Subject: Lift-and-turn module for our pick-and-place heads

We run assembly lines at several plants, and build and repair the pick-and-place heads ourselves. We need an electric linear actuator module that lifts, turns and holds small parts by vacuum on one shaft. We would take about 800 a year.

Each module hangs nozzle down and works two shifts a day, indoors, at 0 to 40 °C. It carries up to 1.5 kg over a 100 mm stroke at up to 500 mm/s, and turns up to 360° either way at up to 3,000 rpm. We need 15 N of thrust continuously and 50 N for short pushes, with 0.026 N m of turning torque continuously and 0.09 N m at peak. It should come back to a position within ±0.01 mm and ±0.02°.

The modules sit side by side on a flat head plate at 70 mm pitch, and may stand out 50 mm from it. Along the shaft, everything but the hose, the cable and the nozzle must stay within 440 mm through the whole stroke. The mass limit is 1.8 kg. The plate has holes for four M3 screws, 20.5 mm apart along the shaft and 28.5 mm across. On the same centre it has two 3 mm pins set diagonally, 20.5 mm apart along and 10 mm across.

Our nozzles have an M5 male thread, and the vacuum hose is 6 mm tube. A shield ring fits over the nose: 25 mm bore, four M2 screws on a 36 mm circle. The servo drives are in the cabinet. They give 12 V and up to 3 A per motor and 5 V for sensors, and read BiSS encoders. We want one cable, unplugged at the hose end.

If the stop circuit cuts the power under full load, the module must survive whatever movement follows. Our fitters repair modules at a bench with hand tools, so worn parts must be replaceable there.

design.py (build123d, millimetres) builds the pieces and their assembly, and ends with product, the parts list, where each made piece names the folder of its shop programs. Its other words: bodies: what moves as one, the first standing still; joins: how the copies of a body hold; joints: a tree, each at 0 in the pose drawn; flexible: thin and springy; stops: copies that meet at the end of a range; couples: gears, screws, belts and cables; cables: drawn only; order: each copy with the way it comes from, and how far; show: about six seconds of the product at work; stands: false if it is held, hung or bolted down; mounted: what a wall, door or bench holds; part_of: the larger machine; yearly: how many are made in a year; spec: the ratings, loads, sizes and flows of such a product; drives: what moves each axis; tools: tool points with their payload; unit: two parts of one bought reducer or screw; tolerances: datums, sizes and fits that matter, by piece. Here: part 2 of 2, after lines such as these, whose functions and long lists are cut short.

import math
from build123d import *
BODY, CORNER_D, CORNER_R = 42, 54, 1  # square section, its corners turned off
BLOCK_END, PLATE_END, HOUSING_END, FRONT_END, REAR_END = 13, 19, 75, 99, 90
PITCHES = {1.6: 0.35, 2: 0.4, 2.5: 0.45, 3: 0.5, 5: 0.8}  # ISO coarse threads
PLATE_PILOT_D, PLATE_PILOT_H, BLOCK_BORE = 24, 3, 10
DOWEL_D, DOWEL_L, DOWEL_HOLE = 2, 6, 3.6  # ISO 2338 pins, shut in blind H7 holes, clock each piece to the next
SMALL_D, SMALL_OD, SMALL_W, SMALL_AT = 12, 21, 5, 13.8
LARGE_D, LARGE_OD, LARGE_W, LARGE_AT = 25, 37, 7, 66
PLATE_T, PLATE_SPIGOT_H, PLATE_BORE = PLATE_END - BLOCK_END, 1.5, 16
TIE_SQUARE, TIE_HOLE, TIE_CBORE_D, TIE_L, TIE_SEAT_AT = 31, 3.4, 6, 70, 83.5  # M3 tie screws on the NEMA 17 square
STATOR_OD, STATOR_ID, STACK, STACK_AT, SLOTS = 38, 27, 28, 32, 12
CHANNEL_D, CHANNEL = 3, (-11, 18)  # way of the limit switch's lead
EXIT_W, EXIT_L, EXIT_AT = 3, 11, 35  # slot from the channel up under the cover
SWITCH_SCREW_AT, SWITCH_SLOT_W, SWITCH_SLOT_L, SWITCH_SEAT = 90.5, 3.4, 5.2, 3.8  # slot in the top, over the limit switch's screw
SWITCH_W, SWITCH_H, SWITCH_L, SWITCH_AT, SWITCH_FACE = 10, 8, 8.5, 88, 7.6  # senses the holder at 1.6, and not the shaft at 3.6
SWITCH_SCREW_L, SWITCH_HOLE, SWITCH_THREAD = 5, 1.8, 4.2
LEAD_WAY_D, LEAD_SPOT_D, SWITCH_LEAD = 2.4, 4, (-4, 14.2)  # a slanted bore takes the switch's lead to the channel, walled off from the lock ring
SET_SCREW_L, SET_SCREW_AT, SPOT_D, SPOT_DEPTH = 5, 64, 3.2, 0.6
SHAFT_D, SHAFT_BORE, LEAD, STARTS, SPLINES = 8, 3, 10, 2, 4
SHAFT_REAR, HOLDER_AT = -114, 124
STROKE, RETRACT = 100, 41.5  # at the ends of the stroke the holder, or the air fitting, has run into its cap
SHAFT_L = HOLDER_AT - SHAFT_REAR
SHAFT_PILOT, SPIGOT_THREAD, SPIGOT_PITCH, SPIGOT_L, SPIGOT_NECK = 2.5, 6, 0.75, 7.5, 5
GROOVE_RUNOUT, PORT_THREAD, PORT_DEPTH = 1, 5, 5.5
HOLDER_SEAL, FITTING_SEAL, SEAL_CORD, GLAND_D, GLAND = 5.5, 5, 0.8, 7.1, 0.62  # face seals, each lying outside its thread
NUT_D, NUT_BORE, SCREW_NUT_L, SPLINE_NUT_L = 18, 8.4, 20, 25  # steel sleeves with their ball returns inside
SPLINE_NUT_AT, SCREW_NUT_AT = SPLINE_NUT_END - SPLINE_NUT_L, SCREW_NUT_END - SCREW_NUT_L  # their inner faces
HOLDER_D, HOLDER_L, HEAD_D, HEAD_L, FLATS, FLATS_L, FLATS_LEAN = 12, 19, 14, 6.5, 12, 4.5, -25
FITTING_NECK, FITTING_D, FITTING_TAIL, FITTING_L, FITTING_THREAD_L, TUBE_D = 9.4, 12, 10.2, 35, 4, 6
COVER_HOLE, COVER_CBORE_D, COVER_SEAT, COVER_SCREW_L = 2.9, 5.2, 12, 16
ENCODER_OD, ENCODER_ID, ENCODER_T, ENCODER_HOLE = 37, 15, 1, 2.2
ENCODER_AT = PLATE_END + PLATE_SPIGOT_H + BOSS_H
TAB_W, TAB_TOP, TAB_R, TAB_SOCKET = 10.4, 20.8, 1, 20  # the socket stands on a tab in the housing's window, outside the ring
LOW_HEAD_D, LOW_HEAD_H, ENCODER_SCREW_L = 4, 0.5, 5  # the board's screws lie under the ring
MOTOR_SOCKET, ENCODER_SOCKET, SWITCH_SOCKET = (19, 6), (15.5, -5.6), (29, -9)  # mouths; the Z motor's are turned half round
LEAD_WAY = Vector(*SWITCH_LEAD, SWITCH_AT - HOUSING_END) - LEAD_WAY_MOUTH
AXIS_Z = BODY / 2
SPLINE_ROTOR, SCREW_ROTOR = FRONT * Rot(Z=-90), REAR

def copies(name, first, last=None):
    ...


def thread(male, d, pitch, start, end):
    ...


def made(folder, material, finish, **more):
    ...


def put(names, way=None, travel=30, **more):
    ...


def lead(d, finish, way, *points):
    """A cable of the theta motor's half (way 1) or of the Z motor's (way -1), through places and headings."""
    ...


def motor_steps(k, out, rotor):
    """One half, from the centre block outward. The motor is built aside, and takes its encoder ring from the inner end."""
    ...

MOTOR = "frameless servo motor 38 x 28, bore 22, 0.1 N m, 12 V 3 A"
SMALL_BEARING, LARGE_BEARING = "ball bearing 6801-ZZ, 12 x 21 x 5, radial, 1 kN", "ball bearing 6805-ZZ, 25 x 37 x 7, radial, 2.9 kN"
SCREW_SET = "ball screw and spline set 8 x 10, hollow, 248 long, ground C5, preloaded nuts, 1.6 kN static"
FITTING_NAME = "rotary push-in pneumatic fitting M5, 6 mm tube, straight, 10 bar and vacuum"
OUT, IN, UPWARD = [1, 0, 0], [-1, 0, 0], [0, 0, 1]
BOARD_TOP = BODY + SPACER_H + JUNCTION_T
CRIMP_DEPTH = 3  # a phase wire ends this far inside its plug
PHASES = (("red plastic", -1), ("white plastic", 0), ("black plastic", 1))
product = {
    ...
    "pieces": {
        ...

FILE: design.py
        "Port sill": made("port_sill", "rubber NBR", "black rubber"),
        "Lead grommet": made("lead_grommet", "rubber NBR", "black rubber"),
        "Encoder board": made("encoder_board", "FR4", "green"),
        "Junction board": made("junction_board", "FR4", "green"),
        "Screw-spline shaft": {"bought": SCREW_SET, "material": "bearing steel", "finish": "bright steel", "grams": 73,
                               "threads": [thread(True, SPIGOT_THREAD, SPIGOT_PITCH, SHAFT_L + SHAFT_PILOT + SPIGOT_L, SHAFT_L + SHAFT_PILOT + 1.5), thread(False, PORT_THREAD, PITCHES[PORT_THREAD], 0, PORT_DEPTH)]},
        "Screw nut": {"bought": SCREW_SET, "material": "bearing steel", "finish": "ground steel", "grams": 30},
        "Spline nut": {"bought": SCREW_SET, "material": "bearing steel", "finish": "ground steel", "grams": 36},
        "Stator": {"bought": MOTOR, "material": "laminated silicon steel", "finish": "steel", "grams": 118},
        "Windings": {"bought": MOTOR, "material": "copper, potted", "finish": "copper", "grams": 14},
        "Magnet ring": {"bought": MOTOR, "material": "steel ring with neodymium magnets", "finish": "nickel", "grams": 37},
        "Encoder ring": {"bought": "magnetic encoder ring 30 x 14 x 1.5, axial, 32 and 31 pole pairs, absolute 17 bit", "material": "steel", "finish": "dark grey steel", "grams": 5},
        **{f"{place} bearing {side} ring": {"bought": name, "material": "bearing steel", "finish": "ground steel", "grams": grams}
           for place, name, masses in (("Floating", SMALL_BEARING, (2.8, 3.2)), ("Thrust", LARGE_BEARING, (10.5, 11.5))) for side, grams in zip(("inner", "outer"), masses)},
        "Wave washer": {"bought": "crest-to-crest wave spring washer for bearing 6801, 20.6 x 17 x 0.4, 4 turns of 3.5 waves, free height 4.4, 85 N at 2.4",
                        "material": "spring steel", "finish": "bright steel", "grams": 1.3, "flexible": True},
        "Holder O-ring": {"bought": f"ORING {HOLDER_SEAL}x{SEAL_CORD}", "material": "rubber NBR"},
        "Fitting O-ring": {"bought": f"ORING {FITTING_SEAL}x{SEAL_CORD}", "material": "rubber NBR"},
        "Air fitting spindle": {"bought": FITTING_NAME, "material": "brass", "finish": "#c4c4c4 nickel", "grams": 8.5, "threads": [thread(True, PORT_THREAD, PITCHES[PORT_THREAD], 0, -FITTING_THREAD_L)]},
        "Air fitting body": {"bought": FITTING_NAME, "material": "brass and PBT", "finish": "#c4c4c4 plastic", "grams": 7},
        "Limit switch": {"bought": "inductive limit switch 10 x 8 x 8.5, range 2.5 mm, NPN, 5 to 24 V, 10 mA", "material": "PBT", "finish": "#e8621c plastic", "grams": 1.5,
                         "threads": [{"male": False, "d": 1.6, "pitch": PITCHES[1.6], "from": [0, SWITCH_H, SWITCH_SCREW_AT - SWITCH_AT], "to": [0, SWITCH_H - SWITCH_THREAD, SWITCH_SCREW_AT - SWITCH_AT]}]},
        "Key": {"bought": "parallel key DIN6885 A 3 x 3 x 10, steel C45", "material": "steel C45", "finish": "bright steel", "grams": 0.66},
        "Spacer": {"bought": "aluminium round spacer M3 x 3, plain, outside 6", "material": "aluminium", "finish": "aluminium", "grams": 0.16},
        "Encoder screw": {"bought": f"ultra low head screw M2x{ENCODER_SCREW_L}, head 4 x 0.5, hexalobular socket", "material": "stainless steel 304", "finish": "stainless steel", "grams": 0.15,
                          "threads": [thread(True, 2, PITCHES[2], 0, -ENCODER_SCREW_L)]},
        "Dowel": {"bought": f"ISO2338 {DOWEL_D}x{DOWEL_L}"},
        "Set screw": {"bought": f"ISO4026 M3x{SET_SCREW_L}"},
        **{name: {"bought": f"ISO4762 {size}", "finish": "blackened steel"} for name, size in (
            ("Tie screw", f"M3x{TIE_L}"), ("Plate screw", "M3x8"), ("Junction screw", "M3x10"), ("Cover screw", f"M2.5x{COVER_SCREW_L}"), ("Switch screw", f"M1.6x{SWITCH_SCREW_L}"))},
    },
    "bodies": {
        "frame": ["Centre block-1"],
        "spline rotor": ["Spline rotor-1", "Spline nut-1", "Clamp ring-1", "Set screw-1", "Stop washer-1",
                         "Magnet ring-1", "Encoder ring-1", "Lock ring-1", "Buffer-1", "Floating bearing inner ring-1", "Thrust bearing inner ring-1"],
        "screw rotor": ["Screw rotor-1", "Screw nut-1", "Clamp sleeve-1", "Key-1", "Stop washer-2",
                        "Magnet ring-2", "Encoder ring-2", "Lock ring-2", "Buffer-2", "Floating bearing inner ring-2", "Thrust bearing inner ring-2"],
        "shaft": ["Screw-spline shaft-1", "Nozzle holder-1", "Air fitting spindle-1", "Holder O-ring-1", "Fitting O-ring-1"],
        "hose end": ["Air fitting body-1"],
    },
    # Screws, lock rings, clamps, the nozzle holder and the air fitting are set with removable thread locker, which is not listed as a join
    # The air fitting takes primer, medium-strength thread locker and 1 N m: its stop washer spins with the screw nut, and drags it the way that unscrews it.
    # A floating bearing slides on its journal, and its wave washer holds it to the shoulder, so that a motor draws off whole.
    "joins": [
        *[join for k, rotor in ((1, "Spline rotor-1"), (2, "Screw rotor-1")) for join in (
            [f"Stator-{k}", f"Motor housing-{k}", "glue"], [f"Magnet ring-{k}", rotor, "glue"], [f"Encoder ring-{k}", rotor, "glue"],
            [f"Thrust bearing inner ring-{k}", rotor, "press"])],
        ["Key-1", "Screw rotor-1", "glue"], ["Port sill-1", "Motor housing-2", "glue"],
    ],
    "joints": [
        {"name": "theta", "type": "hinge", "on": "frame", "moves": "spline rotor", "at": [LARGE_AT, 0, AXIS_Z], "axis": OUT, "range": [-360, 360]},
        {"name": "z", "type": "slide", "on": "spline rotor", "moves": "shaft", "at": [SPLINE_NUT_AT + SPLINE_NUT_L / 2, 0, AXIS_Z], "axis": OUT, "range": [-RETRACT, STROKE - RETRACT]},
        # The screw rotor runs in the frame, on bearings of its own. Its angle is counted from the spline rotor's, as their difference is the stroke
        {"name": "screw nut", "type": "hinge", "on": "spline rotor", "moves": "screw rotor", "at": [-LARGE_AT, 0, AXIS_Z], "axis": OUT},
        {"name": "swivel", "type": "hinge", "on": "shaft", "moves": "hose end", "at": [SHAFT_REAR - 13, 0, AXIS_Z], "axis": OUT},
    ],
    "couples": [
        {"follows": "screw nut", "drive": "z", "ratio": -360 / LEAD, "starts": STARTS, "between": ["Screw nut-1", "Screw-spline shaft-1"], "unit": True},
    ],
    "stops": [
        {"joint": "z", "at": -RETRACT, "between": ["Nozzle holder-1", "Stop washer-1"]},
        {"joint": "z", "at": STROKE - RETRACT, "between": ["Air fitting spindle-1", "Stop washer-2"]},
    ],
    # 0.026 N m gives 15 N at a lead of 10 and 90 % efficiency, and 0.09 N m gives 50 N. The theta motor takes the screw's reaction.
    "drives": [
        {"joint": "theta", "by": ["Stator-1", "Magnet ring-1"], "rated": 0.026, "peak": 0.09, "speed": 18000},
        {"joint": "z", "by": ["Stator-2", "Magnet ring-2"], "rated": 15, "peak": 50, "speed": 500, "with": "theta"},
    ],
    "tools": [{"on": "Nozzle holder-1", "at": [HOLDER_AT + HOLDER_L, 0, AXIS_Z], "payload_kg": 1.5}],
    # Both servo drives and the stop circuit are in the machine's cabinet, and reach J1 of the junction board by one cable.
    # At the stop button the drives halt both motors together, then remove torque and short the phases; the vacuum stays on.
    # 12 V, 0.9 A rated and 3 A peak: theta drive to J2 and three phase wires; Z drive to J3 and three phase wires.
    # 5 V, 0.25 A, from the drives: theta encoder (J4) and Z encoder (J5), each by a six-core lead with BiSS clock and data pairs;
    # the limit switch (J6), whose open collector goes to the Z drive's home input.
    # The shield of the machine's cable reaches the body through J1 and the threads of the junction board's screws.
    "cables": [
        *[lead(1.1, finish, way, ((STACK_AT - 2.4, 2.6 + 1.2 * k, AXIS_Z + 16.4), (-0.75, 0, 0.65)), ((27.2, 2.6 + 1.2 * k, BODY - 1), (-0.3, 0, 1)),
               ((26, 3 + 1.3 * k, BOARD_TOP + 0.6), (-0.5, 0.25, 1)), ((MOTOR_SOCKET[0] + 1, MOTOR_SOCKET[1] - 0.3 + 2.5 * k, BOARD_TOP + 3.6), (-1, 0.15, 0.02)),
               ((MOTOR_SOCKET[0] - CRIMP_DEPTH, MOTOR_SOCKET[1] + 2.5 * k, BOARD_TOP + 3.6), IN)) for way in (1, -1) for finish, k in PHASES],
        *[lead(1.6, "grey plastic", way, ((ENCODER_AT + ENCODER_T + 1.5, 0, AXIS_Z + TAB_SOCKET - 1), UPWARD), ((24.2, -0.6, BODY + 2), (0, -0.35, 1)),
               ((20.6, -4.4, BOARD_TOP + 1.6), (-1, -0.5, 0.25)), ((*ENCODER_SOCKET, BOARD_TOP + 1.6), IN)) for way in (1, -1)],
        lead(1.5, "black plastic", 1, ((SWITCH_AT, SWITCH_LEAD[0], AXIS_Z + SWITCH_LEAD[1]), (-LEAD_WAY.Z, -LEAD_WAY.X, -LEAD_WAY.Y)),
             ((HOUSING_END + LEAD_WAY.Z / 5, CHANNEL[0] + LEAD_WAY.X / 5, AXIS_Z + CHANNEL[1] + LEAD_WAY.Y / 5), (-LEAD_WAY.Z, -LEAD_WAY.X, -LEAD_WAY.Y)), ((HOUSING_END - 3, CHANNEL[0], AXIS_Z + CHANNEL[1]), IN),
             ((EXIT_AT + 7, CHANNEL[0], AXIS_Z + CHANNEL[1]), IN), ((EXIT_AT + 0.5, CHANNEL[0], BODY + 1), (-0.5, 0.1, 1)), ((*SWITCH_SOCKET, BOARD_TOP + 1.5), (-1, 0.2, 0))),
    ],
    # The spline nut has a retainer, and leaves the shaft with its balls. The screw nut stays on the shaft: the two go in, and come out, at the rear.
    "order": [
        put("Centre block-1"),
        *motor_steps(1, 1, [put("Spline rotor-1"), put("Spline nut-1", OUT, 45), put("Buffer-1", OUT, 20), put("Stop washer-1", OUT, 15), put("Clamp ring-1", OUT, 20),
                            put("Set screw-1", list(SPLINE_ROTOR.y_axis.direction), 10)]),
        *motor_steps(2, -1, [put("Screw rotor-1"), put("Key-1", list(SCREW_ROTOR.y_axis.direction), 10)]),
        put(["Screw-spline shaft-1", "Screw nut-1"], IN, 230), put("Buffer-2", IN, 75), put("Stop washer-2", IN, 70), put("Clamp sleeve-1", IN, 75),
        {"group": "front cap", "steps": [put("Front cap-1"), put("Limit switch-1", IN, 30), put("Switch screw-1", UPWARD, 10)]},
        put("@front cap", OUT, 65), put(copies("Tie screw", 1, 4), OUT, 90), put("Rear cap-1", IN, 45), put(copies("Tie screw", 5, 8), IN, 80),
        put("Holder O-ring-1", OUT, 10), put("Nozzle holder-1", OUT, 15),
        {"group": "air fitting", "steps": [put(["Air fitting spindle-1", "Air fitting body-1"]), put("Fitting O-ring-1", OUT, 10)]}, put("@air fitting", IN, 10),
        put(copies("Lead grommet", 1, 2), UPWARD, 10), put(copies("Spacer", 1, 2), UPWARD, 10), put("Port sill-1", UPWARD, 10), put("Junction board-1", UPWARD, 10),
        put(copies("Junction screw", 1, 2), UPWARD, 15), put("Cable cover-1", UPWARD, 25), put(copies("Cover screw", 1, 2), UPWARD, 25),
    ],
    "show": [
        {"move": {"z": STROKE - RETRACT - 2}, "seconds": 1}, {"move": {"z": 2 - RETRACT}, "seconds": 1.2}, {"move": {"theta": 270}, "seconds": 1},
        {"move": {"z": 45, "theta": -135}, "seconds": 1.6}, {"move": {"z": 0, "theta": 0}, "seconds": 1.2},
    ],
    "tolerances": {
        "Centre block": {"features": [{"at": [0, 0, s * (BLOCK_END - PLATE_PILOT_H / 2)], "d": PLATE_PILOT_D, "size": "H6", "position": 0.02} for s in (1, -1)]},
        "Bearing plate": {"features": [{"at": [0, 0, PLATE_T / 2], "d": SMALL_OD, "size": "H6", "position": 0.02, "ra": 0.8}]},
        "Motor housing": {"features": [{"at": [0, 0, LARGE_AT + LARGE_W / 2 - PLATE_END], "d": LARGE_OD, "size": "H6", "position": 0.02, "ra": 0.8}]},
    },
    "stands": False,
    "mounted": ["Centre block-1"],
    "part_of": "pick-and-place machine",
    "spec": {"grams": 1600, "volts": 12, "celsius": [0, 40], "ambient": 40, "rpm": 3000,
             "flows": [{"of": "air", "bar": 1, "in": [SHAFT_REAR - FITTING_L + 2, 0, AXIS_Z], "out": [HOLDER_AT + HOLDER_L - 2, 0, AXIS_Z], "bore": 2}]},
}
